Subject: Enclosed fiber laser cutter for 6 x 2 m sheets

We build bending and shearing machines for contract sheet-metal shops. Our customers now ask us for an enclosed flatbed fiber laser cutting machine, and we expect to sell 120 a year.

It must cut anywhere on a 6,000 x 2,000 mm steel sheet up to 25 mm thick. The next sheet is loaded while one is being cut, and the change should take under 35 s. Both horizontal axes need at least 100 m/min and 8 m/s², and positions should hold within 0.1 mm over any metre.

We supply the cutting head: up to 8 kg, held by four M6 screws on 100 x 60 mm and two 4 mm dowels 100 mm apart, 180 mm above the nozzle tip. Its fiber must never bend tighter than a 200 mm radius.

The halls are dusty. A running machine, with everything that guards it, may take 18.5 x 6 m of floor, with a 3 m service aisle along one side. It may weigh 12.5 t without sheets. Operators clear tipped parts by hand, so at least 4 m of one long side must open at once. The controls must be usable from the front and from that side.

Supply is 400 V three-phase and air at 6 bar. The machine may draw 9 kW, besides source, chiller and dust filter. No laser light of 1,030 to 1,100 nm may escape (EN 60825-4), and people near moving loads are to be protected to ISO 13855.

The works cost should stay near 60,000 dollars without source, chiller, filter and head. Our works turns, mills, saws, welds, stamps, bends, laser-cuts and coats. Foundries, forges, moulders, extruders, gear cutters and spring makers supply us. Our sheet laser takes 3,000 x 1,500 mm, our saw 6,000 mm and our mill 1,600 mm.

## Design

**What the sheet and the pace demand**

A full 25 mm sheet weighs 6 x 2 x 0.025 x 7,850 = 2,355 kg. Moving it under a fixed head at 8 m/s² would take 19 kN and a second bed length. So the sheet lies still and a gantry moves. I estimate the gantry at 370 kg with carriage and head; 370 x 8 = 2,960 N moves it. Travels of 6,050 and 2,050 mm cover the sheet with a little over.

**Loading during a cut**

A table at each end would add another 6.5 m of stand to a layout 16.6 m long, and break the 18.5 m limit. One stand behind the cabin must therefore serve both pallets. A lifting stand would have to raise about 3 t. I use two fixed decks instead and let the head work at either height.

One 12B chain drives both pallets, its lower run pulling one and its upper run the other. The decks are 152 mm apart, the pitch diameter of its 25-tooth sprocket. The upper pallet's cross tubes pass 57 mm over the lower slats, which leaves 32 mm over a 25 mm plate. A 60 x 60 x 6 cross tube with a sixth of the load sags about 4 mm of that.

The raised nozzle stands 980 mm above the floor. A plate on the upper deck reaches 862 mm, and the lower slats 685 mm. A Z stroke of 300 mm serves both decks.

Two loaded pallets weigh about 5.9 t. With 3% rolling resistance and 0.2 m/s² they need 1.7 + 1.2 = 2.9 kN. The braked 2.2 kW gearmotor, held to 300 N m, gives 300 / 0.076 = 3.95 kN. Spring-driven pins lock each pallet at home.

**A straight bed from a short mill**

The bed is two welded box girders, 7.8 m long, with 12 mm walls between 20 mm tops and soles. Walls of 20 mm would add 1.1 t and use up nearly all the weight margin. The girders double as fume ducts: twelve flaps let only the bay under the head draw. Slag falls into six drawers that roll out to the aisle.

Milling rail faces on a 7.8 m weldment would have to be bought outside. I bolt on seven milled steel seats a side, each 1,000 mm long. They are jacked true on set screws, grouted with 5 mm of epoxy and then bolted down. This choice serves the cost aim.

**Driving the gantry**

A 40 mm ball screw of 40 mm lead would have to turn at 2,500 rpm for 100 m/min. At over 6 m long it whips below 300. Linear motors would do the work, but the price rules them out. Hardened helical racks, module 2, remain. A 30-tooth pinion moves 200 mm a turn, so through a 5:1 reducer 3,000 rpm gives 120 m/min.

A single X drive would push 1.2 m off the gantry's middle. Its 2,960 N x 1.2 m = 3.6 kN m would skew the gantry on blocks 520 mm apart at every reversal. So each end has its own 2 kW servo.

| Axis | Needed | Rated / peak |
|---|---|---|
| X, both drives | 2,960 N | 1,950 / 5,790 N |
| Y | 73 kg x 8 = 580 N | 490 / 1,450 N |
| Z | about 16 kg, 157 N held | 735 / 2,150 N |

Peak torque at an X pinion is 2,895 N x 0.0318 m = 92 N m; the reducer takes 210. X runs on size 30 rails, Y on size 25 and Z on size 15. Z has a 16 x 10 ball screw and a braked motor, because the head must not drop without power.

The beam is a four-cell aluminium extrusion, 2,700 mm long and about 79 kg. A plain 200 x 220 x 6 steel box weighs about 104 kg and still needs ears and rail pads. At 120 machines a year the die is used for over 320 m of beam. The pads are ground, as the beam is too long for the mill. The Z body combines plate, shelf, ribs and bearing boss, so it is sand-cast in A356 and milled.

**Keeping the light in and the side open**

The cabin stands on its own feet round the bed. Its walls are sawn hollow sections, welded flat and joined by bolted bars. The skins are 2 mm sheet, divided to suit the laser's table.

The side opening is 5,890 mm long. Doors in two lanes would clear half of it, 2.9 m. Five doors in five lanes clear about 4.48 m. They hang on ball-bearing trolleys, and hooked stiles close the gaps between them. The front has a sliding leaf with a window, and the left side has a glazed slit. Both panes are bought laser windows, OD 6+ from 1,030 to 1,100 nm.

A sheet-metal shutter closes the pallet slot during a cut. It lifts 400 mm, which puts its edge 28 mm over a plate on the upper deck. The console arm swivels through 180 degrees at the front left corner and so would bring a console to both sides.

**Fiber, cables and hoses**

Three drag chains in series carry everything to the head. Their radii are 330, 200 and 200 mm at the middle line. At full travel the X chain's upper run is 3,170 mm long. A stainless tray inside its loop carries the rear part and keeps the longest free span to about 1,650 mm. The tray's floor is bare, because a coating would wear off under the links. Bellows cover the X and Y rails and racks against dust.

**Putting it together and reaching it later**

The bed is welded and levelled first, then gets its pallets and stand. Seats, rails and racks follow, then end seats, beam, X drives and the carriage with its Y drive. Slotted plates set each pinion's mesh. The beam is dowelled at its right end only, so the gantry can be squared before the left end is bolted.

The three cabin walls close round the finished machine; doors, skins and drawers come last. For service the bellows pull off their tape, and a hatch on the right bares the control cabinet.

**Check against the brief**

- Sheet and reach: met, 6,050 x 2,050 mm; the pallet is rated for 23.5 kN, and the sheet's 23.1 kN bends its cross tubes to about 55 MPa.
- Change under 35 s: to be tested. Travel takes 7,200 / 333 = 22 s, and shutter and pins about 5 s more, before ramps and creep.
- Speed: met, 120 m/min. Acceleration: met on estimated masses, with X and Y peak forces about 2 and 2.5 times the need; the motors' heat at full pace is to be tested.
- 0.1 mm over a metre: to be tested. A metre of aluminium beam grows 0.023 mm a degree, so beyond 4 degrees Y needs a temperature correction, still to be worked out.
- Head: its mount is met; the Z axis carries 8 kg.
- Fiber radius: met in the X chain. Missed in the other two: their inner wall, where the fiber can lie, bends at 185 mm. Shelves have to hold it at the middle line or outside it. The free loops between chains are to be tested.
- Floor: met, 16.6 x 5.2 m over the mirror columns and the swung arm, without the console. Drawers come out into the aisle.
- Weight: not shown yet. The estimate of 11.3 t leaves 1.2 t for the parts still missing; the first machine is to be weighed.
- Side opening: met, 4.48 m. Controls from both sides: missed without a console. The arm's swing would bring one to both, but its width and the arm's end stops have to be worked out together: at the right-hand stop a console 500 mm wide would run about 140 mm into the front wall.
- Power: met by estimate. The X, Y and Z motors are rated at 5.4 kW and the 24 V supply at 0.5 kW; with a fifth lost they draw 5.9 / 0.8 = 7.4 kW. The pallets take 3.95 kN x 0.333 m/s = 1.3 kW, but only while the axes stand. Short peaks are to be tested.
- Supply: air at 6 bar lifts the shutter, as two cylinders pull 495 N on its 230 N. The drives are to be ordered for 400 V.
- EN 60825-4: missed at the chain's two ways past the shutter, which stay open, 3 to 6 mm round the chain and 40 mm deep. Each needs a metal light trap that closes round the standing chain with the shutter and opens with it, and how it parts for the pallets' dogs has to be worked out. Missed also under the cabin: the skins end 188 mm above the floor, 78 mm stand open between bed and left sill, and 10 mm between each bay's mouth and its drawer. Sheets have to join the bed to the sills all round, and lightproof seals have to close the gaps over the drawers. The whole cabin is then to be tested.
- ISO 13855: missed at the doors, until locks hold them, and at the cabin's two rear corners. Along the stand it is to be tested: a 0.3 s stop asks for 1,600 x 0.3 + 850 = 1,330 mm, and the light beams run 1,344 mm from the chain, but the stop with loaded pallets is still to be measured. At the corners the beams start about 0.5 m from the chain, and a fixed guard is needed there. It has to be worked out together with the front mirror columns: the beams slant forward to them past the last drawer, and a guard straight out from the corner would cut them.
- Cost: not costed; a priced parts list is needed before release. Racks, bolted seats and sawn, laser-cut steel serve it.

Two more weak spots remain. The doors have coded switches but no locks, so safety there rests on a fast stop, which is still to be measured. The side doors and the front leaf need locks that hold until the laser is off and gantry, head and pallets stand still, with a release from inside. The tail door's lock has to be worked into the rear jamb, as the other doors pass close behind it, on its inner side. The Y chain's bend passes 31 mm from the rear door jamb; its swing at full pace is to be tested.

The model that follows doesn't yet have the console, the light traps, the sheets and drawer seals under the cabin, the fiber's shelves, the door locks or the guards at the rear corners. It can't be released for building until it has all six.

design.py (build123d, millimetres) builds the pieces and their assembly, and ends with product, the parts list, where each made piece names the folder of its shop programs. Part 1 of 8:

FILE: design.py
"""Enclosed 6 x 2 m flatbed fiber laser cutter with a two-deck pallet changer. x runs across the front, y along the cabin, z up."""
import functools
import itertools
import math

from build123d import *


# ---- Cabin skin
HALF, LENGTH, SKIRT, HEIGHT = 1675, 8300, 188, 2200
SKIN, CORNER_R, SEAM, LONG_BEND_R = 2, 70, 2, 3
TOP_FLANGE, LOW_FLANGE, SOFFIT, SKIN_SCREW_IN = 70, 40, 20, 27
FRONT_SEAM_X, CORNER_LEG = -1225, 100
DOORWAY_X = (-156, 560)
OPENING_Y, OPENING_Z = (1140, 7030), (262, 2073)
HEADER_Y = (1140, 2885, 4630, 7030)  # the seam at 2885 keeps the blanks on the laser's table
SLIT = ((385, 665), (525, 750), (525, 1620), (385, 1705))  # y, z
KEY_LOCK = (1110, 1430)  # y, z
LEFT_SCREW_Y = (350, 1000, 1300, 2750, 3045, 4495, 5000, 5900, 6870, 7200, 8150)
FRONT_SCREW_X = (-1440, -1280, -1100, -300, 700, 1250, 1570)
REAR_SCREW_X, REAR_SEAM_X, SLOT_HALF, SLOT_TOP = (400, 700), 560, 1385, 910  # rear wall and pallet slot
REAR_POST_SCREW_Z, TRANSOM_Z, REAR_ENTRY = (350, 850, 1600), (1030, 1510), (1572, 300)
SHUTTER_HALF, SHUTTER_Y, SHUTTER_Z, SHUTTER_LIFT, SHUTTER_ROD_X = 1130, 8234, (490, 1065), 400, 700  # closes the pallet slot
SHUTTER_SWITCH_X, SHUTTER_LEAD_X = 900, 1300  # in the lower transom
WIDE = 6.6  # hole for an M5 in what is screwed to the welded frames
SKIN_PLAY, SHIM_D = 2, 18  # between a skin's lower flange and the sill, packed at each screw
SEAM_COVER = (60, 14)  # width, and its screws' distance from the rear wall's seam
ROOF_TAPE = (50, 0.3)  # over the seam along the roof's middle

# ---- Cabin skeleton: three flat welded walls, and bars bolted between them; hollow sections as width, height, wall
SILL, HEAD_RAIL, HEADER = (220, 60, 5), (220, 80, 5), (60, 220, 5)
POST, RIB = (60, 60, 5), (80, 60, 5)
FRAME_X, FRAME_Z0, FRAME_Z1 = HALF - SKIN, SKIRT + SKIN + SKIN_PLAY, HEIGHT - SKIN
RAIL_X, RAIL_INNER_X, RAIL_Y0 = FRAME_X - SILL[0] / 2, FRAME_X - SILL[0], SKIN + SILL[0]
BAY, BAYS = 1346, 6
RAIL_LENGTH = BAY * BAYS / 2  # two lengths a side, as the saw takes 6000
POST_Z0, POST_Z1 = FRAME_Z0 + SILL[1], FRAME_Z1 - HEAD_RAIL[1]
POST_X, REAR_POST_X, REAR_POST_Y = FRAME_X - POST[0] / 2, RAIL_INNER_X + POST[0] / 2, LENGTH - SKIN - POST[0] / 2
FRONT_HALF = 1600
RIB_X = (HEADER[0] - RAIL_INNER_X, RAIL_INNER_X)
ROOF_Y0, ROOF_SCREW_X, ROOF_SCREW_IN = 192, (120, 1300), 18
CLEAT, CLEAT_BOLTS, CLEAT_SLOT = (72, 40, 6), (28, 56), 10
RIGHT_SCREW_Y = [RAIL_Y0 + BAY / 4 + i * BAY / 2 for i in range(2 * BAYS)]
LEG, LEG_LENGTH, LEG_CAP = (180, 100, 6), 160, 3
LEFT_LEG_X, LEFT_LEG_Y, OPEN_LEG_Y, TWIN_LEG_Y = -1570, (110, 2170, 4195, 4840, 6500, 7930), (4840, 6500), (2170, 4195)  # a twin is two half legs, each on its own foot
FRONT_RIGHT_LEG = (1435, 110)
RIGHT_LEG_X, RIGHT_LEG_Y = 1540, (1780, 4380, 5680, 6980, 8215)
LEGS = [(LEFT_LEG_X, y) for y in LEFT_LEG_Y] + [FRONT_RIGHT_LEG] + [(RIGHT_LEG_X, y) for y in RIGHT_LEG_Y]

# ---- Telescoping side doors, counted from the rear
DOORS, DOOR_W, DOOR_T, DOOR_SHEET, DOOR_PITCH, LANE = 5, 1206, 30, 1.5, 1170, 40
DOOR_X0, DOOR_Z0, DOOR_H = -1650, 268, 1802
DOOR_RIB, DOOR_RIB_Z = (25, 40, 1.5), (600, 1200)
HANGER_Y, HANGER_SHIM = (150, 1056), (16, 8.4, 3)  # the shims set a door's height
BLADE, BLADE_X, BLADE_REACH, BLADE_GROOVE = (200, 10, 3), -1667, 45, 8  # the tail door's blades run in a groove at the sill's edge, and clear its floor by 4
DOOR_RUNNER, FORK_LUG, GLIDE, GLIDE_PLAY = (3, 70), 40, (1.5, 20), 0.5  # each other door's foot runs in a fork on the door behind it: thicknesses and heights
FORK_Y, FORK_L, FORK_H, FORK_UNDER, FORK_SCREW_Y = 12, 60, (70, 30), 4, (32, 52)  # the second door's fork is screwed to the sill
SOFFIT_T, SOFFIT_DOORS = 1.5, ((4, 3), (2, 1))  # two sheets close the lanes ahead of the doors; two, to fit the laser's table
PULL, PULL_AT = (40, 140, 12), (120, 900)
LANE_X = [DOOR_X0 + DOOR_T / 2 + k * LANE for k in range(DOORS)]
DOOR_Y = [OPENING_Y[0] + SEAM + (DOORS - 1 - k) * DOOR_PITCH for k in range(DOORS)]
TRACK_LENGTH, TRACK_H, TRACK_WALL, TRACK_ROOM, TRACK_SLOT = 5886, 38, 4, 34, 20
TRACK_SCREWS = [(LANE_X[k], y) for k, y in ((0, 1500), (3, 1500), (0, 3000), (0, 4500), (0, 5600), (4, 3000), (4, 4500), (4, 5600), (1, 6700), (4, 6700))]
SILL_SCREWS = [(LANE_X[k], y) for k, y in ((4, 1300), (4, 3300), (4, 5000), (4, 6700), (3, 2500), (2, 3700), (1, 4900), (0, 6400))]  # under and behind the shut doors
STILE, STILE_PLAY, TAIL_PLAY = (8, 10), 2, 10  # the hooks by which each door draws the next shut; the tail door's is never reached
DRIVER_H, DRIVER_Y = 60, (6, 6, 160)  # push the next door open; the lead door's keeps its pull 34 clear of that door's edge
TROLLEY_L, LANE_STOP = 76, (30, 20)  # the stop's clamp and its rubber nose
DOOR_SWITCH_Z, DOOR_SWITCH_IN, DOOR_LEAD_Z, DOOR_CATCH, DOOR_CATCH_Z = 1900, 17, 1800, (25, 300), 1150
INNER_STOP_Z = 1600  # stop button just inside the side doors
JAMB_SEAL, DOOR_BUFFER_Z = (5, 6), OPENING_Z[1] - 70  # the seal laps the gap between a jamb and its door

# ---- Black front: a fixed leaf and a sliding one
LEAF_Y, LEAF_Z0, LEAF_BEND_Z, LEAF_BEND_R, LEAF_CORNER_R = -60, 183, 2207, 50, 160
LEAF_TOP_X, LEAF_LOW_X, LEAF_SPLIT_X, LEAF_GAP = (-704, 1090), (-543, 626), -156, 4
LEAF_RETURN_Y, LEAF_TRAVEL = 360, 660
FACING, BACKING, RIM, RIM_DEPTH = 4, 2, 5, 52
LEAF_TOP = LEAF_BEND_Z + LEAF_BEND_R
LEAF_BACK_Y, LEAF_UNDER_Z = LEAF_Y + FACING + BACKING, LEAF_TOP - FACING - BACKING
WINDOW, WINDOW_R = ((140, 1295), (675, 1295), (752, 1610), (112, 1610)), 45  # x, z
HANDLE_X, HANDLE_Y, HANDLE_D, HANDLE_Z, HANDLE_POST_Z = -105, -120, 32, (337, 1927), (484, 1780)
LAMP_X, LAMP_Z, LAMP_PITCH, LAMPS = -222, 1846, 49, 4
LAMP_LEAD = (-252, 2076)  # x, z
LEAF_RAIL_Y, LEAF_BLOCK_X, LEAF_RAIL_X, LEAF_SPACER_X = 130, (620, 1040), (-109, 1071), (-600, -260)
LEAF_BAR, LEAF_BASE, LEAF_BASE_SCREWS = (30, 10), (500, 100, 15), [(x, y) for x in (730, 930) for y in (95, 165)]
LEAF_STIFFENER, LEAF_STIFFENER_Z, LEAF_GUIDE, LEAF_GUIDE_L = (60, 40, 2), (340, 2090), (25, 3), 720
LEAF_LIP, LEAF_RIB_X, LEAF_BUFFER = (4, 50), (-118, 1048), (40, 50)  # the lip's thickness and rear edge
LEAF_SHOE_X, LEAF_SHOE_SCREW_Y, LEAF_GUIDE_Z = 530, (25, 55), 300
ASTRAGAL, ASTRAGAL_Y, ASTRAGAL_Z = (30, 4), -51, (192, 2204)  # behind the gap between the leaves
LEAF_ROLLER, LEAF_HANGER, LEAF_HANGER_Y = (26, 12), (32, 10), 20  # carries the leaf's closing edge on the head rail

# ---- Console arm; heights from the roof rail's top, radii from the swivel
ARM_AT, ARM_ANGLE, ARM_RANGE = (-1400, 130), -35, (-166, 14)
ARM_W, ARM_R, ARM_WALL, ARM_LOW, ARM_HIGH = 80, 12, 4, 74, 154
ARM_TAIL, ARM_ROOT_END, ARM_BOOM_END = -50, 140, 400
ARM_DROP, ARM_DROP_TOP, ARM_INSET_END, ARM_DROP_END, ARM_END = (485, 515, 555), 14, -700, -922, -1048
ARM_MITRE, ARM_INSET_SCREW_Z = 35, (-60, -640)
KNUCKLE_BELLY, KNUCKLE_HEEL, KNUCKLE_TAPER = (476, -990), 494, (60, 8)  # the back's fullest point and its foot; the cheeks' lower facets: height, and how far they draw in
KNUCKLE_NOTCH_X, KNUCKLE_NOTCH, KNUCKLE_FLUTE = 522, (38, 36, 6.5), (20, 76, 16)  # the cable's way out: width, height and radius; the flute over it: diameter, length and depth
CLEVIS, CLEVIS_Z, CLEVIS_TONGUE = (36, 54, 8), (-20, 12), (36, -48)  # reach, width and the ears' radius; the tongue's width and lower end
ARM_FLANGE, ARM_POST_D, ARM_JOURNAL, ARM_BORE, ARM_BOLT_CIRCLE = (120, 8), 84, (40, 38), 25, 100
ARM_WAIST, ARM_COLLAR_Z, ARM_ENTRY = (66, 40, 20), 64, (16, 20)  # the waist's diameter, height and radius; the cable entry's diameter and height
ARM_BUSH, ARM_BUSH_Z = (44, 12), (1, 25)  # two lined bushes on the journal
ARM_STOP_R, ARM_STOP_PIN, ARM_STOP_TIGHT, ARM_PASSAGE_Z, ARM_NUT_PLATE = 31, (8, 30), 0.025, 122, 160
ROOF_BOX, ROOF_CABLE_HOLE = (-1530, 560), (1500, 170)
ROOF_FLANGE, ROOF_BODY, ROOF_STEP, ROOF_GLAND = ((-33, -17), 96, 127), (72, 72, 102), (92, 56, 58), (12, 80, 78)  # of the unit on the roof: x, width and height; the gland's diameter, end and height

# ---- Bed: two box girders that are also the fume ducts
BED_Y0, BED_BAY, BED_BAYS, PLATE, THICK = 480, 1300, 6, 12, 20
BED_Y1 = BED_Y0 + BED_BAYS * BED_BAY
BED_LENGTH = 2 * BED_BAY  # of one plate; three lengths a side
WALL_X, GIRDER_X, BED_HALF, OVERHANG = 1175, 1365, 1375, 10
BED_Z0, BED_Z1, BED_APRON_Z = 200, 825, 100
WALL_Z = (BED_Z0 + THICK, BED_Z1 - THICK)
STATIONS = [BED_Y0 + i * BED_BAY for i in range(BED_BAYS + 1)]
BAY_Y = [y + BED_BAY / 2 for y in STATIONS[:-1]]
CROSS_TUBE, PARTITION_TOP, FOOT_BLOCK = (100, 150, 6), 505, (160, 140, 40)
FOOT_BAR, BED_FOOT_X, BED_FOOT_D = (420, 100, 60), 980, 80  # the feet stand well in under the bed, on bars that are welded across the soles
PORT_D, PORT_Z, FLAP_D, FLAP_T, FLAP_STROKE, BRIDGE = 180, 345, 210, 6, 50, (280, 60, 100)
SHIELD, SHIELD_LENGTH, SHIELD_SCREW = ((-345, 260), (-135, 470), (0, 470), (0, 505)), 1196, (400, 492)
HOPPER_X, HOPPER_Z = 860, 185  # each bay's mouth, 10 above its drawer
CHUTE, CHUTE_SCREW_X, CHUTE_SCREW_Z = ((0, 468), (0, 430), (164, HOPPER_Z)), (-650, 750), 452
CHUTE_EDGE = ((824, HOPPER_Z - 5), (824, 262), (980, 418))  # x, z: past the shield's lower edge and up its slope
HOSE_WAY = (1090, 415)  # x, z
EXHAUST, EXHAUST_Z = (150, 300, 4), 530
DRAWER, DRAWER_X, CASTOR_H = (2550, 1000, 100), 375, 75  # they reach to the right wall, where they are drawn out
DRAWER_PLAY, DRAWER_LEAD_IN, DRAWER_GUIDE_T = 5, (130, 75), 8
DECK_T, DECK_SCREW_X = 8, (-900, 900)
DECK_HOLE = 7  # ISO 273 coarse, for M6
BALLS = [(x, 810 + 130 * (-1) ** i) for i, x in enumerate(range(-750, 751, 300))]

# ---- Pallet changer
PALLET_W, PALLET_L, PALLET_Y, PALLET_Z, PALLET_TRAVEL, DECK = 2150, 6200, 1200, 570, 7200, 152
PALLET_SIDE, PALLET_END, PALLET_CROSS, PALLET_CAP = (50, 100, 6), (100, 80, 6), (60, 60, 6), 3
PALLET_UNDER = 20  # all between the side tubes stands this much higher, which leaves 57 over the lower deck's slats
FIELDS, COMB_L, COMB_T, COMB_H, COMB_X = 6, 950, 4, 60, (-940, -315, 315, 940)
SLATS, SLAT_PITCH, SLAT_L, SLAT_T, SLAT_Z, TOOTH_PITCH, TOOTH_H = 15, 64, 2000, 3, (55, 115), 50, 25
FIELD_Y = [PALLET_END[0] + COMB_L / 2 + i * (COMB_L + PALLET_CROSS[0]) for i in range(FIELDS)]
ROLLER_D, ROLLER_Z, ROLLER_W, ROLLER_FLANGE = 60, 50, 41, 8
TRACK_X, TRACK, TRACK_Y0 = 1084, (25, 40), 1150
TRACK_Z = PALLET_Z + ROLLER_Z - ROLLER_D / 2 - TRACK[1]
SHORT_TRACK = STATIONS[3] - TRACK_Y0
GATE_HALF, GATE_NOTCH_X, GATE_NOTCH_Z, GATE_PLAY = 1050, (1162, 1124), (-1, 112), 5  # the pallets' way through the bed's rear plate: notches on the right and the left, from a track's underside
GATE_JAMB_X, GATE_JAMB_TOP, CHAIN_PLAY = (1172, 1148), 998, 3  # a jamb's outer edge beside the wall and beside the bellows; its room round chain and dog
GATE_SLIT = (SHUTTER_Y - 3, BED_Y1 - 2 * THICK)  # between the bed's tracks and the stand's, for the shutter
CHAIN_X, CHAIN_PITCH, CHAIN_LINKS, CHAIN_H, CHAIN_W, SPROCKET_TEETH = 1145, 19.05, 840, 16, 15.62, 25  # ISO 606 12B-1, drawn as wide as its inner links
CHAIN_PIN_L = 22.7  # ISO 606 12B-1, over the riveted pins
SPROCKET_R = CHAIN_PITCH / 2 / math.sin(math.pi / SPROCKET_TEETH)
LEDGE, LEDGE_L = (20, 8), (GATE_SLIT[0] - TRACK_Y0) / 2
SPROCKET_Y, SPROCKET_Z = 800, TRACK_Z + LEDGE[1] + CHAIN_H / 2 + 0.5 + DECK / 2
IDLER_Y = SPROCKET_Y + (CHAIN_LINKS - SPROCKET_TEETH) / 2 * CHAIN_PITCH
IDLER_SPACER, IDLER_LUG_Y, IDLER_LUG_W = (56, 16.5, 21), -75, 22
LINK_GAP, LINK_PLATE, LINK_SEAT, LINK_BOLT_X, LINK_TAB = 15.75, 1.7, 13.5, -19.05, -28  # ISO 606 12B link with a bent attachment, from the chain's centre line
DOG_BLADE, DOG_FOOT, DOG_X = (8, 80, 70), (20, 12), -32  # thickness, length and height; the foot's width and height; the inner face
MOTOR_PLATE_X, GEARMOTOR_BOLTS, GEARMOTOR_SHAFT, SPROCKET_KEY, SPROCKET_HUB, SPROCKET_HUB_Z = 1085, 165, (40, 84), (12, 8, 63), (80, 64), -42
PALLET_BUFFER_X, PALLET_SENSOR_X, LOCK_X = (-700, 700), 300, -300
BUFFER, BRACKET_REACH = (50, 100, 10, 12), 25  # diameter, height, stud and its length; a pallet may squeeze it by half before steel meets steel
STOP_Y = PALLET_Y - BUFFER[1]
LOCK_Y = STOP_Y + BRACKET_REACH
LOCK_LUG_X, LOCK_GAP, LOCK_HOLE, LOCK_AIR_X, PLATE_WAY = LOCK_X + 48, 4, 10.2, LOCK_X - 200, 60
LOCK_FLOAT = 3  # up and down, of a pallet's lug on the pin
SENSOR_BRACKET_X, SENSOR_WAY_X = PALLET_SENSOR_X + 25, PALLET_SENSOR_X + 180
STAND_TUBE, STAND_Y0, STAND_RAIL_L, STAND_Z = (100, 100, 4), BED_Y1 + PLATE + THICK, 3225, (250, 800)
STAND_X, STAND_TRACK_Y, STAND_BAY = WALL_X + STAND_TUBE[0] / 2, BED_Y1 + PLATE + 3, 1060
STAND_POST_Y = [STAND_TRACK_Y + SHORT_TRACK + (i - 2) * STAND_BAY for i in range(6)]  # one stands under the tracks' joint
STAND_WEB_Y, TIE_BOLT_X, TIE_BOLT_Z = (8325, 8680), 1330, (250, 780)
BARRIER_X, BARRIER_SCREW_Z, BARRIER_POST, BEAMS_Z = 1580, (500, 900), (75, 60), (300, 700, 1100)  # three beams, at the heights of ISO 13855
MIRROR_X, MIRROR_Y = 2500, (STATIONS[-2], 16050)  # the beams run round the stand, 1600 x 0.3 s + 850 from its chain, rollers and end stop; the front columns stand between two drawers
BARRIER_WAY = (MIRROR_X - BARRIER_X - BARRIER_POST[0], MIRROR_Y[0] - LENGTH - BARRIER_POST[1], 0)
MIRROR_TURNS = (math.degrees(math.atan2(BARRIER_WAY[0], -BARRIER_WAY[1])) / 2, 135)
SHEET = (1500, 3000, 6)  # the workpiece

# ---- X axis
X_TRAVEL, X_RAIL_X, X_RAIL_LENGTH, X_RAIL_Y = 6050, 1300, 7000, 4480
SEAT_L, SEAT_T, SEAT_X, SEAT_SHOULDER, SEAT_BOLTS = 1000, 20, (1180, 1360), 4, [(x, y) for x in (1250, 1342) for y in (-250, 250)]
SEAT_Y = [X_RAIL_Y + (i - 3) * SEAT_L for i in range(7)]
GROUT, SEAT_JACKS = 5, [(x, math.copysign(400, y)) for x, y in SEAT_BOLTS]  # the seats are jacked true to 0.02 a metre over the welded bed, and then grouted
X_RAIL_Z = BED_Z1 + GROUT + SEAT_T
MODULE, PINION_TEETH, HELIX, RACK, RACK_HOLE_IN, RACK_HOLE_PITCH, RACK_SINK = 2, 30, 19.5283, 24, 8, 125, 7
TOOTH = math.pi * MODULE / math.cos(math.radians(HELIX))
PINION_R = PINION_TEETH * TOOTH / 2 / math.pi
X_RACK_X = 1213  # pitch line
GANTRY_Y, BEAM_Z = 1595, 1170  # the beam's centre at home
END_SEAT_X, END_SEAT_Y, END_SEAT_T, X_BLOCK_Y, X_DRIVE_Y = (-130, 70), (-515, 230), 25, (-345, 175), -250  # from the rail and the beam's centre
END_SEAT_Z = X_RAIL_Z + 42
X_DRIVE_X = X_RACK_X + PINION_R - X_RAIL_X
PEDESTAL, PEDESTAL_X, SADDLE = (180, 180, 10), -35, (190, 260, 25)
BEAM_BOLT_X, BEAM_DOWEL_X, BEAM_BOLT_Y = (1230, 1320), 1275, 116
DRIVE_PLATE, DRIVE_SCREWS, REDUCER_BOLTS, REDUCER_PILOT, REDUCER_H, REDUCER_SHAFT = (200, 130, 16), (164, 90), 120, 90, 130, 81
SERVO_FLANGE, SERVO_PILOT, SERVO_BOLTS, X_SERVO_L, Y_SERVO_L = 130, 110, 145, 170, 135
REDUCTION, REDUCER_WAY = 5, 104
DRIVE_BOLT, BEAM_BOLT = (8, 40), (10, 40)  # their flanges bridge the drive plates' slots and the beam's wide holes
X_BELLOWS_X, X_BELLOWS_Z = (1150, 1370), (X_RAIL_Z + SEAT_SHOULDER, 983)  # they slide on the seats, astride rail and rack
BED_EAR_Z = 960  # the top of the bed's ends, where they close the bellows
X_FOLDS, Y_FOLDS = (35, 112), (30, 46)  # depth and number; a fold opens to twice its depth less 10 and packs to 3, which reaches from one squeezed buffer to the other
X_OILER, OILER_REACH = (X_RACK_X - X_RAIL_X, -120), 42  # over the rack's teeth
SENSOR_GAP = 4  # half the inductive switches' range
X_BUFFER, X_BUFFER_SIZE = (1250, 903), (80, 80, 12, 16)  # x, z, in line with the end seat and evenly clear of rack, rail and bellows; sizes as for BUFFER
X_STOP, SCRAPER_T = (110, 25), 6  # past the travel, the switches trip at 7 and the buffers are met at 14 in front and 19 behind
SCRAPER_FACE_Y = (END_SEAT_Y[0] - SCRAPER_T, END_SEAT_Y[1] + SCRAPER_T)
X_SENSOR_Y = (GANTRY_Y + SCRAPER_FACE_Y[0] - 7, GANTRY_Y + X_TRAVEL + SCRAPER_FACE_Y[1] + 7)
DRIVE_COVER_X, DRIVE_COVER_Y, DRIVE_COVER_H, DRIVE_COVER_SCREWS = (-126, 66), (-357, -180), 400, [(-75, -373), (15, -373)]

# ---- Y and Z axes, from the beam's centre
Y_TRAVEL, BEAM_L, BEAM_W, BEAM_H, BEAM_EAR, BEAM_PAD = 2050, 2700, 200, 220, (130, 15), 2
Y_RAIL_LENGTH, Y_TOP_RAIL_Y, Y_FACE_RAIL_Z, Y_RACK_L, Y_RACK_Y = 2640, -45, -60, 2400, 98
Y_BLOCK_X, Y_DRIVE_X, Y_OILER = 92, -30, (100, Y_RACK_Y)
Y_CAM, Y_CAM_X, Y_SENSOR_Y = (50, 20, 12), 1053, 25
BEAM_END_T, BEAM_END_SCREWS = 20, ((-112, -102.5), (112, -102.5), (0, 101), (-60, 102), (-75, 102), (-90, 102))  # y, z; cap screws of class 12.9
Y_BUFFER, Y_BUFFER_SIZE, Y_BUFFER_LAND = (-152.5, 210), (63, 63, 10, 12), 38  # y, z, in line with the Z body's plate; sizes as for BUFFER; the beam end's reach round it
Y_BUFFER_MOUNT = 117  # past the travel, the switch trips at 3 and the buffer is met at 7; the X drives stand 35 off
Y_TRAY_Y, Y_TRAY_ARM_X = (212, 348), (-1100, 0, 1100)
TRAY_ARM, TRAY_ARM_CRANK_Y = (100, 6, 8), 194  # width, thickness and bend radius
BODY_HALF, BODY_Y, BODY_Z, SHELF_Z, SHELF_END = 135, (-165, -140), (-110, 490), (150, 177), 200
BODY_BOSS, BODY_SIDE_SCREW_Z = (48, -235, 455), (-95, 255, 460)  # half width, front, underside
SIDE_TAB, SIDE_TAB_Z, SIDE_TAB_SCREW = 60, (150, 210), ((90, 115), 165)  # holds a carriage side to the shelf's end: reach, lower and upper edge; the screws' x and z
Z_TRAVEL, Z_RAIL_X, Z_RAIL_Y, Z_RAIL_LENGTH, Z_RAIL_Z, Z_BLOCK_Z = 300, 52, -190, 520, 170, (250, 390)
SCREW_Y, SCREW_D, SCREW_LEAD, SCREW_Z, NUT_Z = -190, 16, 10, (-20, 460), 310
LANTERN_D, LANTERN_H, LANTERN_BORE, LANTERN_ROOM, LANTERN_PILOT, Z_SERVO_BOLTS = 86, 60, 23, (38, 4), (50.04, 4), 70
NUT_D, THRUST_BEARING, FOOT_SEAT = 28, (28, 8), (26, 9)
SLIDE_W, SLIDE_Y, SLIDE_Z = 210, (-238, -218), (-70, 430)
HEAD_PLATE, HEAD_PLATE_SCREWS, HEAD_PLATE_DOWEL_X, DOWEL_SLOT = (150, 12, 120), (40, 80), 62, 3
HEAD_Y, NOZZLE_Z, HEAD_MOUNT, HEAD_MOUNT_Z, FOCUS_TRAVEL = -300, -190, (100, 60), 180, 22
MAST_X, MAST_SCREW = (60, 105), (88, (370, 410))
COVER_HALF, COVER_Y, COVER_Z, COVER_BEVEL, LID_T, MANIFOLD_AT = 114, (-420, BODY_Y[0]), (-80, 490), 25, 5, (-45, -378)
COVER_SCREWS = [(x, z) for x in (-126, 126) for z in (-15, 435)]
Z_LOW_BUFFER, Z_TOP_BUFFER = (46, 28, 12), (60, 15, 23)  # met 3 past the travel, 6 before a block reaches its rail's end
Z_SENSOR_X, Z_CAM_Z, BOARD, BOARD_Z, BOARD_HOLES, HOOD_SCREW_X = -95, 398, (100, 70, 1.6), 385, (90, 60), 72
Z_SENSORS = [(Z_SENSOR_X, Z_CAM_Z + Y_CAM[0] / 2 + 2), (Z_SENSOR_X, Z_CAM_Z - Z_TRAVEL - Y_CAM[0] / 2 - 2)]

# ---- Drag chains: width, height, bend radius, link pitch
X_CHAIN, Y_CHAIN, Z_CHAIN = (130, 50, 330, 90), (110, 40, 200, 66), (60, 40, 200, 50)
CHAIN_SCREW_IN, CHAIN_SCREW_PITCH = 15, {X_CHAIN: 56, Y_CHAIN: 70, Z_CHAIN: 20}  # from a chain's end, and across it
X_CHAIN_X, X_CHAIN_BEND_Y, X_CHAIN_FIXED_Y, X_CHAIN_END_Y = 1498, 1500, 4650, GANTRY_Y + 50  # 50 clear of the cabin's posts
X_TRAY_X, X_TRAY_L, X_TRAY_SCREW, X_FEED_X = (1395, 1611), 1890, (1586, 700), 1573  # the cabinet's cables lie in the tray outside the chain
X_TRAY_Y = [RAIL_Y0 + (i + 0.5) * RAIL_LENGTH / 2 for i in range(4)]
X_CHAIN_Z = POST_Z0 + SKIN + X_CHAIN[1] / 2
UPPER_TRAY, UPPER_TRAY_T, UPPER_TRAY_GAP = (150, 30, 2800), 1.5, 4  # carries the X chain's upper run: width, height and level length; its floor lies the gap under the moving end
UPPER_TRAY_Y = X_CHAIN_FIXED_Y + UPPER_TRAY[2] / 2  # it begins over the fixed end, which the chain's bend never reaches
UPPER_RAMP, UPPER_WALL_IN, UPPER_FLANGE, UPPER_CORNER_R = (70, 15), 20, 25, 10  # a ramp's length and angle; the walls end short of it, and the outer one has the flange
UPPER_BRACKETS, UPPER_BRACKET_Z, UPPER_EAR = (3, 1100), (-40, -140, -200), 20  # number and pitch; neck and foot, from the tray's underside; the ear under the flange
Y_CHAIN_Y, Y_CHAIN_Z, Y_CHAIN_BEND_X, Y_CHAIN_FIXED_X, Y_CHAIN_END_X = 280, -125, -690, -100, -145  # low enough for the fiber to rise into the Z chain on a radius of 200
Z_CHAIN_X, Z_CHAIN_Y, Z_CHAIN_BEND_Z, Z_CHAIN_FIXED_Z, Z_CHAIN_END_Z = 78, -263, 660, 500, 600

# ---- Control cabinet behind the right front panel
CABINET_X, CABINET_Y, CABINET_Z, CABINET_SCREW_Y, CABINET_WAY_X = (1423, 1673), (290, 1090), (600, 1800), (390, 990), 1590
BACKPLATE_X, BACKPLATE_T, BACKPLATE_Y, BACKPLATE_SCREWS = 1438, 5, (325, 1055), [(y, z) for y in (340, 1040) for z in (650, 1750)]
BACKPLATE_HOLE = 10  # ISO 273 coarse, for M8
HATCH_Y, HATCH_Z, HATCH_LAP, HATCH_SCREWS = (330, 1050), (900, 1760), 35, [(y, z) for y in (306, 1074) for z in (885, 1775)]
CABINET_TOP_WAY = (1575, 1030)
MODULES = {  # width, height, depth; then y and z of each
    "X servo drive": ((90, 190, 180), [(390, 1580), (500, 1580)]), "Y servo drive": ((70, 190, 180), [(600, 1580)]), "Z servo drive": ((50, 190, 180), [(680, 1580)]),
    "Inverter": ((110, 190, 180), [(800, 1580)]), "Industrial PC": ((80, 190, 180), [(960, 1580)]),
    "Breaker": ((54, 90, 75), [(360, 1230)]), "Contactor": ((55, 90, 110), [(445, 1230)]), "Power supply": ((70, 130, 125), [(555, 1230)]),
    "Fuse block": ((50, 100, 80), [(650, 1230)]), "Safety relay": ((45, 110, 115), [(720, 1230), (775, 1230)]), "IO terminals": ((160, 100, 70), [(890, 1230)]), "Terminal row": ((560, 50, 45), [(690, 980)])}
MAIN_SWITCH_AT, CABINET_STOP_AT, FAN_AT, VENT_AT, FAN = (380, 800), (480, 800), (900, 735), (690, 1680), (200, 60, 170)  # y, z
CABINET_PLAY, CABINET_ENTRY, GASKET, VENT_MAT = 4, (36, 750), 2, (540, 110, 10)
HATCH_X, HATCH_GRIP_Y, HATCH_GRIP_Z, HATCH_HOOK = HALF + GASKET, (440, 940), 1330, (18, 20, 12)  # a hook's reach, height and lip
EARTH_Y, EARTH_Z, BED_EARTH = 620, (800, 960), (1150, 620)  # studs on the panel and the hatch, and on the bed's front
OIL_PUMP, OIL_PUMP_AT, VALVES, VALVES_AT, BED_CABLE_WAY = (140, 220, 120), (-600, 620), (150, 70, 60), (900, 520), (700, 640)  # x, z on the bed's front

UP, DOWN, LEFT, RIGHT, FRONT, BACK = (0, 0, 1), (0, 0, -1), (-1, 0, 0), (1, 0, 0), (0, -1, 0), (0, 1, 0)
CUT = Mode.SUBTRACT
SIDES = (1, -1)
PITCH = {3: 0.5, 4: 0.7, 5: 0.8, 6: 1, 8: 1.25, 10: 1.5, 12: 1.75, 16: 2, 24: 3}
CLEAR = {3: 3.4, 4: 4.5, 5: 5.5, 6: 6.6, 8: 9, 10: 11, 12: 13.5, 16: 17.5}
COUNTERBORE = {4: 8, 5: 10, 6: 11, 8: 15, 10: 18}


# ================================================================ Features that many pieces share

def facing(point, way):
    """The place at point whose +z looks along way."""
    return Location(Plane(point, z_dir=way))


def across_y(y):
    """The sketch plane (x, z) at y; a negative extrusion runs toward the rear."""
    return Plane.XZ.offset(-y)


def block(xs, ys, zs, mode=Mode.ADD):
    with Locations((sum(xs) / 2, sum(ys) / 2, sum(zs) / 2)):
        Box(abs(xs[1] - xs[0]), abs(ys[1] - ys[0]), abs(zs[1] - zs[0]), mode=mode)


def about(middle, size):
    return middle - size / 2, middle + size / 2


def rods(d, points, way, length, mode=Mode.ADD):
    if points:
        with Locations(*[facing(p, way) for p in points]):
            Cylinder(d / 2, length, align=(Align.CENTER, Align.CENTER, Align.MIN), mode=mode)


def holes(d, points, way, depth):
    rods(d, points, way, depth, CUT)


def blind_threads(m, points, way, depth):
    """Tapped holes, with the core hole three pitches deeper."""
    holes(m, points, way, depth)
    holes(m - PITCH[m], points, way, depth + 3 * PITCH[m])


def counterbores(m, points, way, through, depth):
    holes(CLEAR[m], points, way, through)
    holes(COUNTERBORE[m], points, way, depth)


def grid(firsts, seconds):
    return [(a, b) for a in firsts for b in seconds]


def row(count, pitch, middle=0):
    return [middle + (i - (count - 1) / 2) * pitch for i in range(count)]


def square(side):
    return grid(about(0, side), about(0, side))


def on_circle(d, angles):
    return [(d / 2 * math.cos(math.radians(a)), d / 2 * math.sin(math.radians(a))) for a in angles]


def outline(corners, radii=0):
    """A sketch through corners, rounded by one radius or by one a corner."""
    radii = radii if isinstance(radii, (list, tuple)) else [radii] * len(corners)
    with BuildSketch() as sketch:
        with BuildLine():
            Polyline(*corners, close=True)
        make_face()
        for corner, r in zip(corners, radii):
            if r:
                fillet(sketch.vertices().sort_by_distance((*corner, 0))[0], r)
    return sketch.sketch


def strip(corners, t, radius=None):
    """Section of a bent sheet: one face runs through corners and the metal lies to its left. radius is the inside one."""
    near = [Vector(*c) for c in corners]
    lefts = [Vector(0, 0, 1).cross(b - a).normalized() for a, b in zip(near, near[1:])]
    turns = list(zip(lefts, lefts[1:]))
    far = [near[0] + lefts[0] * t, *(p + (a + b) * t / (1 + a.dot(b)) for p, (a, b) in zip(near[1:], turns)), near[-1] + lefts[-1] * t]
    outside = [a.cross(b).Z > 0 for a, b in turns]
    with BuildSketch() as sketch:
        with BuildLine():
            FilletPolyline(*near, radius=[(radius or t) + t * o for o in outside])
            FilletPolyline(*far, radius=[(radius or t) + t * (not o) for o in outside])
            Line(near[0], far[0])
            Line(near[-1], far[-1])
        make_face()
    return sketch.sketch


def hollow(section, length, along):
    """A length of hollow section from the origin along "x", "y" or "z"."""
    w, h, wall = section
    with BuildPart() as tube:
        with BuildSketch({"x": Plane.YZ, "y": Plane.XZ, "z": Plane.XY}[along]):
            RectangleRounded(w, h, 2 * wall)
            RectangleRounded(w - 2 * wall, h - 2 * wall, wall, mode=CUT)
        extrude(amount=-length if along == "y" else length)
    return tube.part


def bar(xs, ys, zs):
    with BuildPart() as piece:
        block(xs, ys, zs)
    return piece.part


def ring(d, bore, height):
    with BuildPart() as piece:
        rods(d, [(0, 0, 0)], UP, height)
        holes(bore, [(0, 0, 0)], UP, height)
    return piece.part


def turned(profile):
    """A solid of revolution about z through the points (radius, z)."""
    with BuildPart() as piece:
        with BuildSketch(Plane.XZ):
            add(outline(profile))
        revolve(axis=Axis.Z)
    return piece.part


# ================================================================ Standard parts

def standard(piece, designation):
    piece.designation = designation
    return piece


def headed(m, length, head, socket):
    with BuildPart() as screw:
        add(turned([(0, -length), (m / 2 - 0.5, -length), (m / 2, 0.5 - length), (m / 2, 0), *head, (0, head[-1][1])]))
        with BuildSketch(Plane.XY.offset(head[-1][1])):
            RegularPolygon(socket / 2, 6, major_radius=False)
        extrude(amount=-0.55 * head[-1][1], mode=CUT)
    return screw.part


def make_cap_screw(m, length):
    d, socket = {3: (5.5, 2.5), 4: (7, 3), 5: (8.5, 4), 6: (10, 5), 8: (13, 6), 10: (16, 8), 12: (18, 10)}[m]
    return standard(headed(m, length, [(d / 2, 0), (d / 2, m)], socket), f"ISO4762 M{m}x{length}")


def make_button_screw(m, length):
    d, socket = {4: (7.6, 2.5), 5: (9.5, 3), 6: (10.5, 4), 8: (14, 5)}[m]
    return standard(headed(m, length, [(d / 2, 0), (d / 2, 0.1 * m), (0.42 * m, 0.55 * m)], socket), f"ISO7380 M{m}x{length}")


def make_sunk_screw(m, length):
    with BuildPart() as screw:
        add(turned([(0, -length), (m / 2, -length), (m / 2, -0.62 * m), (1.12 * m, 0), (0, 0)]))
        with BuildSketch():
            RegularPolygon(m / 3, 6, major_radius=False)
        extrude(amount=-0.4 * m, mode=CUT)
    return standard(screw.part, f"ISO10642 M{m}x{length}")


def make_hex_screw(m, length):
    flats, height = {12: (18, 7.5), 16: (24, 10)}[m]
    with BuildPart() as screw:
        with BuildSketch():
            RegularPolygon(flats / 2, 6, major_radius=False)
        extrude(amount=height)
        rods(m, [(0, 0, 0)], DOWN, length)
    return standard(screw.part, f"ISO4017 M{m}x{length}")


def make_flange_bolt(m, length):  # DIN 6921
    flats, height, d, edge = {8: (13, 8.1, 18, 1.2), 10: (15, 9.2, 22.3, 1.5)}[m]
    with BuildPart() as bolt:
        with BuildSketch():
            RegularPolygon(flats / 2, 6, major_radius=False)
        extrude(amount=height)
        add(turned([(0, -length), (m / 2 - 0.5, -length), (m / 2, 0.5 - length), (m / 2, 0), (d / 2, 0), (d / 2, edge), (m / 2, 2.5 * edge), (0, 2.5 * edge)]))
    return bolt.part


def make_set_screw(m, length):
    with BuildPart() as screw:
        add(turned([(0, -length), (m / 2 - 0.6, -length), (m / 2, 0.6 - length), (m / 2, 0), (0, 0)]))
        with BuildSketch():
            RegularPolygon(m / 4, 6, major_radius=False)
        extrude(amount=-m / 2, mode=CUT)
    return standard(screw.part, f"ISO4026 M{m}x{length}")


def make_nut(m):
    return standard(hexagon_nut(m, *{12: (18, 10.8), 16: (24, 14.8), 24: (36, 21.5)}[m]), f"ISO4032 M{m}")


def make_rod_nut():
    return standard(hexagon_nut(10, 16, 5), "ISO4035 M10x1.25")


def hexagon_nut(d, flats, height):
    with BuildPart() as nut:
        with BuildSketch():
            RegularPolygon(flats / 2, 6, major_radius=False)
            Circle(d / 2, mode=CUT)
        extrude(amount=height)
    return nut.part


def make_dowel(d, length):
    return standard(turned([(0, 0), (0.4 * d, 0), (d / 2, 0.1 * d), (d / 2, length - 0.1 * d), (0.4 * d, length), (0, length)]), f"ISO2338 {d}x{length}")


def make_foot(m, pad, height):
    """Steel levelling foot standing on z = 0, with a hexagon for the spanner."""
    with BuildPart() as foot:
        add(turned([(0, 0), (pad / 2, 0), (pad / 2, 0.4 * m), (0.7 * m, 0.8 * m), (m / 2, 0.8 * m), (m / 2, height), (0, height)]))
        with BuildSketch(Plane.XY.offset(0.8 * m)):
            RegularPolygon(0.6 * m, 6, major_radius=False)
        extrude(amount=m)
    return foot.part


def make_buffer(d, height, m, stud):
    """Buffer standing on z = 0 with its stud below."""
    return turned([(0, -stud), (m / 2, -stud), (m / 2, 0), (d / 2, 0), (d / 2, height - 4), (d / 2 - 4, height), (0, height)])


def make_cable_bush(d, wall):
    """Snap bush for a hole of d: its collar stands on z = 0 and its barb catches behind the wall."""
    r = d / 2
    return turned([(r - 2, -wall - 3), (r - 0.8, -wall - 3), (r + 0.5, -wall), (r, -wall), (r, 0), (r + 2.5, 0), (r + 2.5, 2), (r - 2, 2)])


def make_earth_stud():
    """Weld stud M6, with its lug and nut."""
    with BuildPart() as stud:
        add(turned([(0, 0), (6, 0), (6, 3), (3, 3), (3, 16), (0, 16)]))
        with Locations((0, 0, 3)):
            add(hexagon_nut(5, 10, 5.2))
    return stud.part


# Profile rails: width, height, waist, hole pitch, screw, counterbore and its depth.
GUIDE = {15: (15, 15, 11, 60, 4, 7.5, 5.3), 25: (23, 22, 16.6, 60, 6, 11, 9), 30: (28, 26, 20.5, 80, 8, 14, 12)}
GUIDE_HOLE = {15: 4.5, 25: 7, 30: 9}
# Their blocks: height, gap, width, body width, length, steel length, hole pitch along and across, thread and its depth.
RUNNER = {15: (28, 4.3, 34, 34, 62, 39.4, 26, 26, 4, 5), 25: (40, 5.5, 48, 48, 84, 58, 35, 35, 6, 8), 30: (42, 6, 90, 58, 97.4, 70, 52, 72, 10, 16)}


def guide_section(size, play=0.0):
    w, h, waist = GUIDE[size][:3]
    half = [(w / 2 + play, -play), (w / 2 + play, 0.45 * h), (waist / 2 + play, 0.63 * h), (w / 2 + play, 0.8 * h), (w / 2 + play, h + play)]
    return outline(half + [(-y, z) for y, z in half[::-1]])


def guide_holes(size, length):
    pitch = GUIDE[size][3]
    return row(int((length - 18) // pitch) + 1, pitch)


def guide_seat(size):
    """Height of the screws' seats above the rail's underside."""
    return GUIDE[size][1] - GUIDE[size][6]


def runner_holes(size):
    return grid(about(0, RUNNER[size][6]), about(0, RUNNER[size][7]))


def make_guide_rail(size, length):
    w, h, waist, pitch, m, head, sink = GUIDE[size]
    with BuildPart() as rail:
        with BuildSketch(Plane.YZ):
            add(guide_section(size))
        extrude(amount=length / 2, both=True)
        with Locations(*[(x, 0, h) for x in guide_holes(size, length)]):
            CounterBoreHole(GUIDE_HOLE[size] / 2, head / 2, sink, h)
    return rail.part


def make_guide_block(size):
    h, gap, w, body, length, steel, along, over, m, deep = RUNNER[size]
    with BuildPart() as runner:
        block(about(0, steel), about(0, body), (gap, h))
        block(about(0, steel), about(0, w), (h - deep, h))
        block(about(0, length), about(0, body - 2), (gap, h - 2))  # end caps with wipers
        with BuildSketch(Plane.YZ):
            add(guide_section(size, 0.05))
        extrude(amount=length, both=True, mode=CUT)
        holes(m, [(x, y, h) for x, y in runner_holes(size)], DOWN, deep)
    return runner.part


# ================================================================ Cabin skeleton

LEFT_SCREWS = [(SKIN_SCREW_IN - HALF, y) for y in LEFT_SCREW_Y]
RIGHT_SCREWS = [(HALF - SKIN_SCREW_IN, y) for y in RIGHT_SCREW_Y]
FRONT_SCREWS = [(x, SKIN_SCREW_IN) for x in FRONT_SCREW_X]
ROOF_HOLES_X = [s * x for s in SIDES for x in ROOF_SCREW_X]
SEAM_SCREWS = grid([REAR_SEAM_X + SEAM_COVER[1]], (*TRANSOM_Z, FRAME_Z1 - RIB[1] / 2))
REAR_HOLES_X = [s * x for s in SIDES for x in (*REAR_SCREW_X, SEAM_SCREWS[0][0])]
ARM_BOLTS = [(ARM_AT[0] + x, ARM_AT[1] + y) for x, y in on_circle(ARM_BOLT_CIRCLE, (45, 135, 225, 315))]
ROOF_BOX_SCREWS = [(ROOF_BOX[0], y) for y in about(ROOF_BOX[1], 130)]
TRAY_SCREWS = [(X_TRAY_SCREW[0], y + s * X_TRAY_SCREW[1]) for y in X_TRAY_Y for s in SIDES]

ROOF_CLEAT_BOLTS = [ROOF_Y0 - RAIL_Y0 + (i + 1) * BAY / 2 - RIB[0] / 2 - u for i in range(BAYS) for u in CLEAT_BOLTS]  # along one length of rail


def side_rail(section, side, half, above=(), below=(), cleats=()):
    """One length of a sill or head rail, tapped M5 at those of the given places that it passes, and M8 on its inner side for the cleats."""
    y0 = RAIL_Y0 + half * RAIL_LENGTH
    with BuildPart() as rail:
        add(hollow(section, RAIL_LENGTH, "y"))
        for places, way in ((above, 1), (below, -1)):
            holes(5, [(x - side * RAIL_X, y - y0, way * section[1] / 2) for x, y in places if 0 < y - y0 < RAIL_LENGTH], (0, 0, -way), section[2])
        holes(8, [(-side * section[0] / 2, y, (section[1] - RIB[1]) / 2) for y in cleats], (side, 0, 0), section[2])
    return rail.part


def make_left_sill_front():
    return side_rail(SILL, -1, 0, SILL_SCREWS, LEFT_SCREWS, CLEAT_BOLTS)


def make_left_sill_rear():
    return side_rail(SILL, -1, 1, SILL_SCREWS, LEFT_SCREWS)


def make_right_sill():
    return side_rail(SILL, 1, 0, TRAY_SCREWS + [(x, y - RAIL_LENGTH) for x, y in X_FOOT_SCREWS], RIGHT_SCREWS, CLEAT_BOLTS)


def make_left_head_front():
    return side_rail(HEAD_RAIL, -1, 0, LEFT_SCREWS + ROOF_BOX_SCREWS, TRACK_SCREWS)


def make_left_head_rear():
    return side_rail(HEAD_RAIL, -1, 1, LEFT_SCREWS, TRACK_SCREWS)


def make_right_head():
    return side_rail(HEAD_RAIL, 1, 0, RIGHT_SCREWS, cleats=[*CLEAT_BOLTS, *ROOF_CLEAT_BOLTS])


def make_header_beam():
    """With the head rail it spans the side doors, and sags about 1 under them."""
    w, h, wall = HEADER
    with BuildPart() as beam:
        add(hollow(HEADER, RAIL_LENGTH, "y"))
        holes(8, [(w / 2, y, (h - RIB[1]) / 2) for y in (*CLEAT_BOLTS, *ROOF_CLEAT_BOLTS)], LEFT, wall)
    return beam.part


def make_frame_cleat():
    """Welded by its end, x = 0, to a bar that runs across the cabin, and bolted to a side wall."""
    length, width, t = CLEAT
    with BuildPart() as cleat:
        with BuildSketch():
            add(outline([(0, -width / 2), (length, -width / 2), (length, width / 2), (0, width / 2)], [0, 6, 6, 0]))
            with Locations(*[(u - CLEAT_SLOT / 2, 0) for u in CLEAT_BOLTS]):
                SlotCenterToCenter(CLEAT_SLOT, CLEAR[8], mode=CUT)
        extrude(amount=t)
    return cleat.part


def on_front_rail(places, z):
    return [(x + FRONT_HALF, y - SKIN - SILL[0] / 2, z) for x, y in places]


def make_front_sill():
    w, h, wall = SILL
    with BuildPart() as rail:
        add(hollow(SILL, 2 * FRONT_HALF, "x"))
        holes(5, on_front_rail(FRONT_SCREWS, -h / 2), UP, wall)
        holes(5, on_front_rail(grid([LEAF_SHOE_X], LEAF_SHOE_SCREW_Y), h / 2), DOWN, wall)
    return rail.part


def make_front_head():
    w, h, wall = HEAD_RAIL
    with BuildPart() as rail:
        add(hollow(HEAD_RAIL, 2 * FRONT_HALF, "x"))
        holes(5, on_front_rail(FRONT_SCREWS + grid(ROOF_HOLES_X, [ROOF_Y0 + ROOF_SCREW_IN]), h / 2), DOWN, wall)
        holes(5, on_front_rail(grid(LEAF_SPACER_X, [LEAF_RAIL_Y]), h / 2), DOWN, wall)
        holes(CLEAR[8], on_front_rail(ARM_BOLTS + LEAF_BASE_SCREWS, h / 2), DOWN, wall)
        holes(16, on_front_rail(LEAF_BASE_SCREWS, -h / 2), UP, wall)  # these four are driven from inside the cabin
        holes(20, on_front_rail([ROOF_CABLE_HOLE], h / 2), DOWN, h)
    return rail.part


def make_nut_plate():
    """Lies in the front head, under the console arm."""
    with BuildPart() as plate:
        block(about(0, ARM_NUT_PLATE), about(0, ARM_NUT_PLATE), (-PLATE, 0))
        holes(8, [(x - ARM_AT[0], y - ARM_AT[1], 0) for x, y in ARM_BOLTS], DOWN, PLATE)
    return plate.part


def make_rear_head():
    w, h, wall = RIB
    with BuildPart() as rail:
        add(hollow(RIB, 2 * RIB_X[1] - HEADER[0], "x"))
        holes(5, [(x - RIB_X[0], w / 2, 0) for x in REAR_HOLES_X], FRONT, wall)
        holes(5, [(x - RIB_X[0], ROOF_Y0 + BAYS * BAY - ROOF_SCREW_IN - LENGTH + SKIN + w / 2, h / 2) for x in ROOF_HOLES_X], DOWN, wall)
    return rail.part


def make_roof_purlin():
    return hollow(RIB, RIB_X[1] - RIB_X[0], "x")


def make_roof_rib():
    with BuildPart() as rib:
        add(make_roof_purlin())
        holes(5, [(x - RIB_X[0], y, RIB[1] / 2) for x, y in grid(ROOF_HOLES_X, (-ROOF_SCREW_IN, ROOF_SCREW_IN))], DOWN, RIB[2])
    return rib.part


def make_cabin_post():
    return hollow(POST, POST_Z1 - POST_Z0, "z")


def make_rear_post():
    with BuildPart() as post:
        add(make_cabin_post())
        holes(5, [(0, POST[1] / 2, z - POST_Z0) for z in REAR_POST_SCREW_Z], FRONT, POST[2])
        holes(8, [(-POST[0] / 2, 0, z + POST[1] / 2 + u - POST_Z0) for z, u in grid(TRANSOM_Z, CLEAT_BOLTS)], RIGHT, POST[0])
    return post.part


def make_switch_post():
    """The front door shuts against it."""
    with BuildPart() as post:
        add(make_cabin_post())
        holes(12, [(POST[0] / 2, 0, DOOR_SWITCH_Z - POST_Z0)], LEFT, POST[2])  # M12 x 1
        holes(20, [(0, POST[1] / 2, DOOR_LEAD_Z - POST_Z0)], FRONT, POST[2])
    return post.part


def make_buffer_post():
    """The front door opens against it."""
    with BuildPart() as post:
        add(make_cabin_post())
        holes(5, [(-POST[0] / 2, 0, DOOR_CATCH_Z - POST_Z0)], RIGHT, POST[2])
    return post.part


DOOR_SWITCH_X = [DOOR_X0 + k * LANE + DOOR_SWITCH_IN for k in (DOORS - 1, 0)]


def jamb(k):
    """The front jamb (0) or the rear one (1), with the switch of the door that shuts against it."""
    (w, h, wall), way = SILL, SIDES[k]
    with BuildPart() as post:
        add(hollow(SILL, POST_Z1 - POST_Z0, "z"))
        holes(12, [(DOOR_SWITCH_X[k] + RAIL_X, way * h / 2, DOOR_SWITCH_Z - POST_Z0)], (0, -way, 0), wall)  # M12 x 1
        holes(20, [(w / 2, 0, DOOR_LEAD_Z - POST_Z0)], LEFT, wall)
    return post.part


def make_front_jamb():
    with BuildPart() as post:
        add(jamb(0))
        holes(20, [(-SILL[0] / 2, 0, KEY_LOCK[1] - POST_Z0)], RIGHT, SILL[2])  # M20 x 1
        holes(22, [(SILL[0] / 2, 0, INNER_STOP_Z - POST_Z0)], LEFT, SILL[2])  # M22 x 1.5
    return post.part


def make_rear_jamb():
    return jamb(1)


def make_transom():
    with BuildPart() as transom:
        add(hollow(POST, 2 * RAIL_INNER_X, "x"))
        holes(5, [(x + RAIL_INNER_X, POST[0] / 2, 0) for x in REAR_HOLES_X], FRONT, POST[2])
    return transom.part


def make_lower_transom():
    with BuildPart() as transom:
        add(make_transom())
        holes(5, [(s * x + RAIL_INNER_X, -POST[0] / 2, 0) for s in SIDES for x in SHUTTER_GUIDE_SCREW_X], BACK, POST[2])
        holes(12, [(SHUTTER_SWITCH_X + RAIL_INNER_X, -POST[0] / 2, 0)], BACK, POST[2])  # M12 x 1
        holes(20, [(SHUTTER_LEAD_X + RAIL_INNER_X, -POST[0] / 2, 0)], BACK, POST[2])
    return transom.part


def make_corner_former():
    with BuildPart() as former:
        with BuildSketch():
            add(outline([(0, 0), (68, 0), (68, 215), (0, 215)], [64, 0, 0, 0]))
        extrude(amount=5)
    return former.part


def leg(length):
    with BuildPart() as tube:
        add(hollow(LEG, length, "y"))
        holes(CLEAR[16], [(0, length / 2, -LEG[1] / 2)], UP, LEG[2])
    return tube.part


def make_leg():
    return leg(LEG_LENGTH)


def make_half_leg():
    return leg(LEG_LENGTH / 2)


def make_tube_plug(tube):
    w, h, wall = tube
    with BuildPart() as cap:
        with BuildSketch(Plane.XZ):
            RectangleRounded(w, h, 2 * wall)
        extrude(amount=LEG_CAP)
        add(hollow((w - 2 * wall, h - 2 * wall, wall / 2), 20, "y"))
    return cap.part


# ================================================================ Cabin skin

def wall_skin(span, screws=(), zs=(SKIRT, HEIGHT), top=TOP_FLANGE, low=LOW_FLANGE, legs=(), bend=SKIN):
    """A skin along y whose outer face is x = 0, with flanges over the head rail and under the sill, and notches for the legs."""
    length = span[1] - span[0]
    with BuildPart() as skin:
        with BuildSketch(Plane.XZ):
            add(strip([(top, zs[1])] * bool(top) + [(0, zs[1]), (0, zs[0]), (low, zs[0])], SKIN, bend))
        extrude(amount=-length)
        for z in [z for z in (SKIRT, FRAME_Z1) if zs[0] <= z < zs[1]]:
            holes(WIDE, [(SKIN_SCREW_IN, y - span[0], z) for y in screws if span[0] < y < span[1]], UP, SKIN)
        for y in [y for y in legs if span[0] < y < span[1]]:
            block((13, low), about(y - span[0], LEG_LENGTH + 12), (SKIRT, FRAME_Z0), CUT)
    return skin.part


def corner_skin(side, reach, leg_y, leg_x):
    """A rounded front corner, with its origin at the corner: reach along the front, leg_y along the side, and a notch for the leg at leg_x."""
    start = CORNER_R + 6
    with BuildPart() as skin:
        with BuildSketch(Plane.XY.offset(SKIRT + 2 * SKIN)):
            add(strip([(0, leg_y), (0, 0), (start, 0)], SKIN, CORNER_R - SKIN))
        extrude(amount=HEIGHT - SKIRT - 4 * SKIN)
        with BuildSketch(Plane.YZ.offset(start)):
            add(strip([(TOP_FLANGE, HEIGHT), (0, HEIGHT), (0, SKIRT), (LOW_FLANGE, SKIRT)], SKIN))
        extrude(amount=reach - start)
        block(about(HALF - side * leg_x, LEG[0] + 10), (22, LOW_FLANGE), (SKIRT, FRAME_Z0), CUT)
        for z in (SKIRT, FRAME_Z1):
            holes(WIDE, [(HALF - side * x, SKIN_SCREW_IN, z) for x in FRONT_SCREW_X if HALF - side * x < reach], UP, SKIN)
        if side > 0:
            mirror(about=Plane.YZ, mode=Mode.REPLACE)
    return skin.part


def make_left_corner():
    return corner_skin(-1, HALF + FRONT_SEAM_X - SEAM, CORNER_LEG, LEFT_LEG_X)


def make_right_corner():
    return corner_skin(1, HALF - DOORWAY_X[1], RAIL_Y0, FRONT_RIGHT_LEG[0])


def make_front_panel():
    with BuildPart() as skin:
        add(wall_skin((-DOORWAY_X[0], -FRONT_SEAM_X - SEAM), [-x for x in FRONT_SCREW_X]))
        holes(12, [(0, DOORWAY_X[0] - LAMP_LEAD[0], LAMP_LEAD[1])], RIGHT, SKIN)  # for the lamps' lead
    return skin.part


def make_slit_panel():
    with BuildPart() as skin:
        add(wall_skin((CORNER_LEG, OPENING_Y[0]), LEFT_SCREW_Y, legs=LEFT_LEG_Y))
        with BuildSketch(Plane.YZ):
            with Locations((-CORNER_LEG, 0)):
                add(outline(SLIT))
        extrude(amount=SKIN, mode=CUT)
        holes(20.5, [(0, KEY_LOCK[0] - CORNER_LEG, KEY_LOCK[1])], RIGHT, SKIN)
    return skin.part


def make_slit_pane():
    return bar((0, 5), about(0, SLIT[1][0] - SLIT[0][0] + 40), about(0, SLIT[3][1] - SLIT[0][1] + 40))


def make_key_switch():
    with BuildPart() as switch:
        add(turned([(0, -40), (10, -40), (10, 0), (13, 0), (12, 4), (0, 4)]))
        block(about(0, 22), about(0, 2), (4, 28))  # the key
    return switch.part
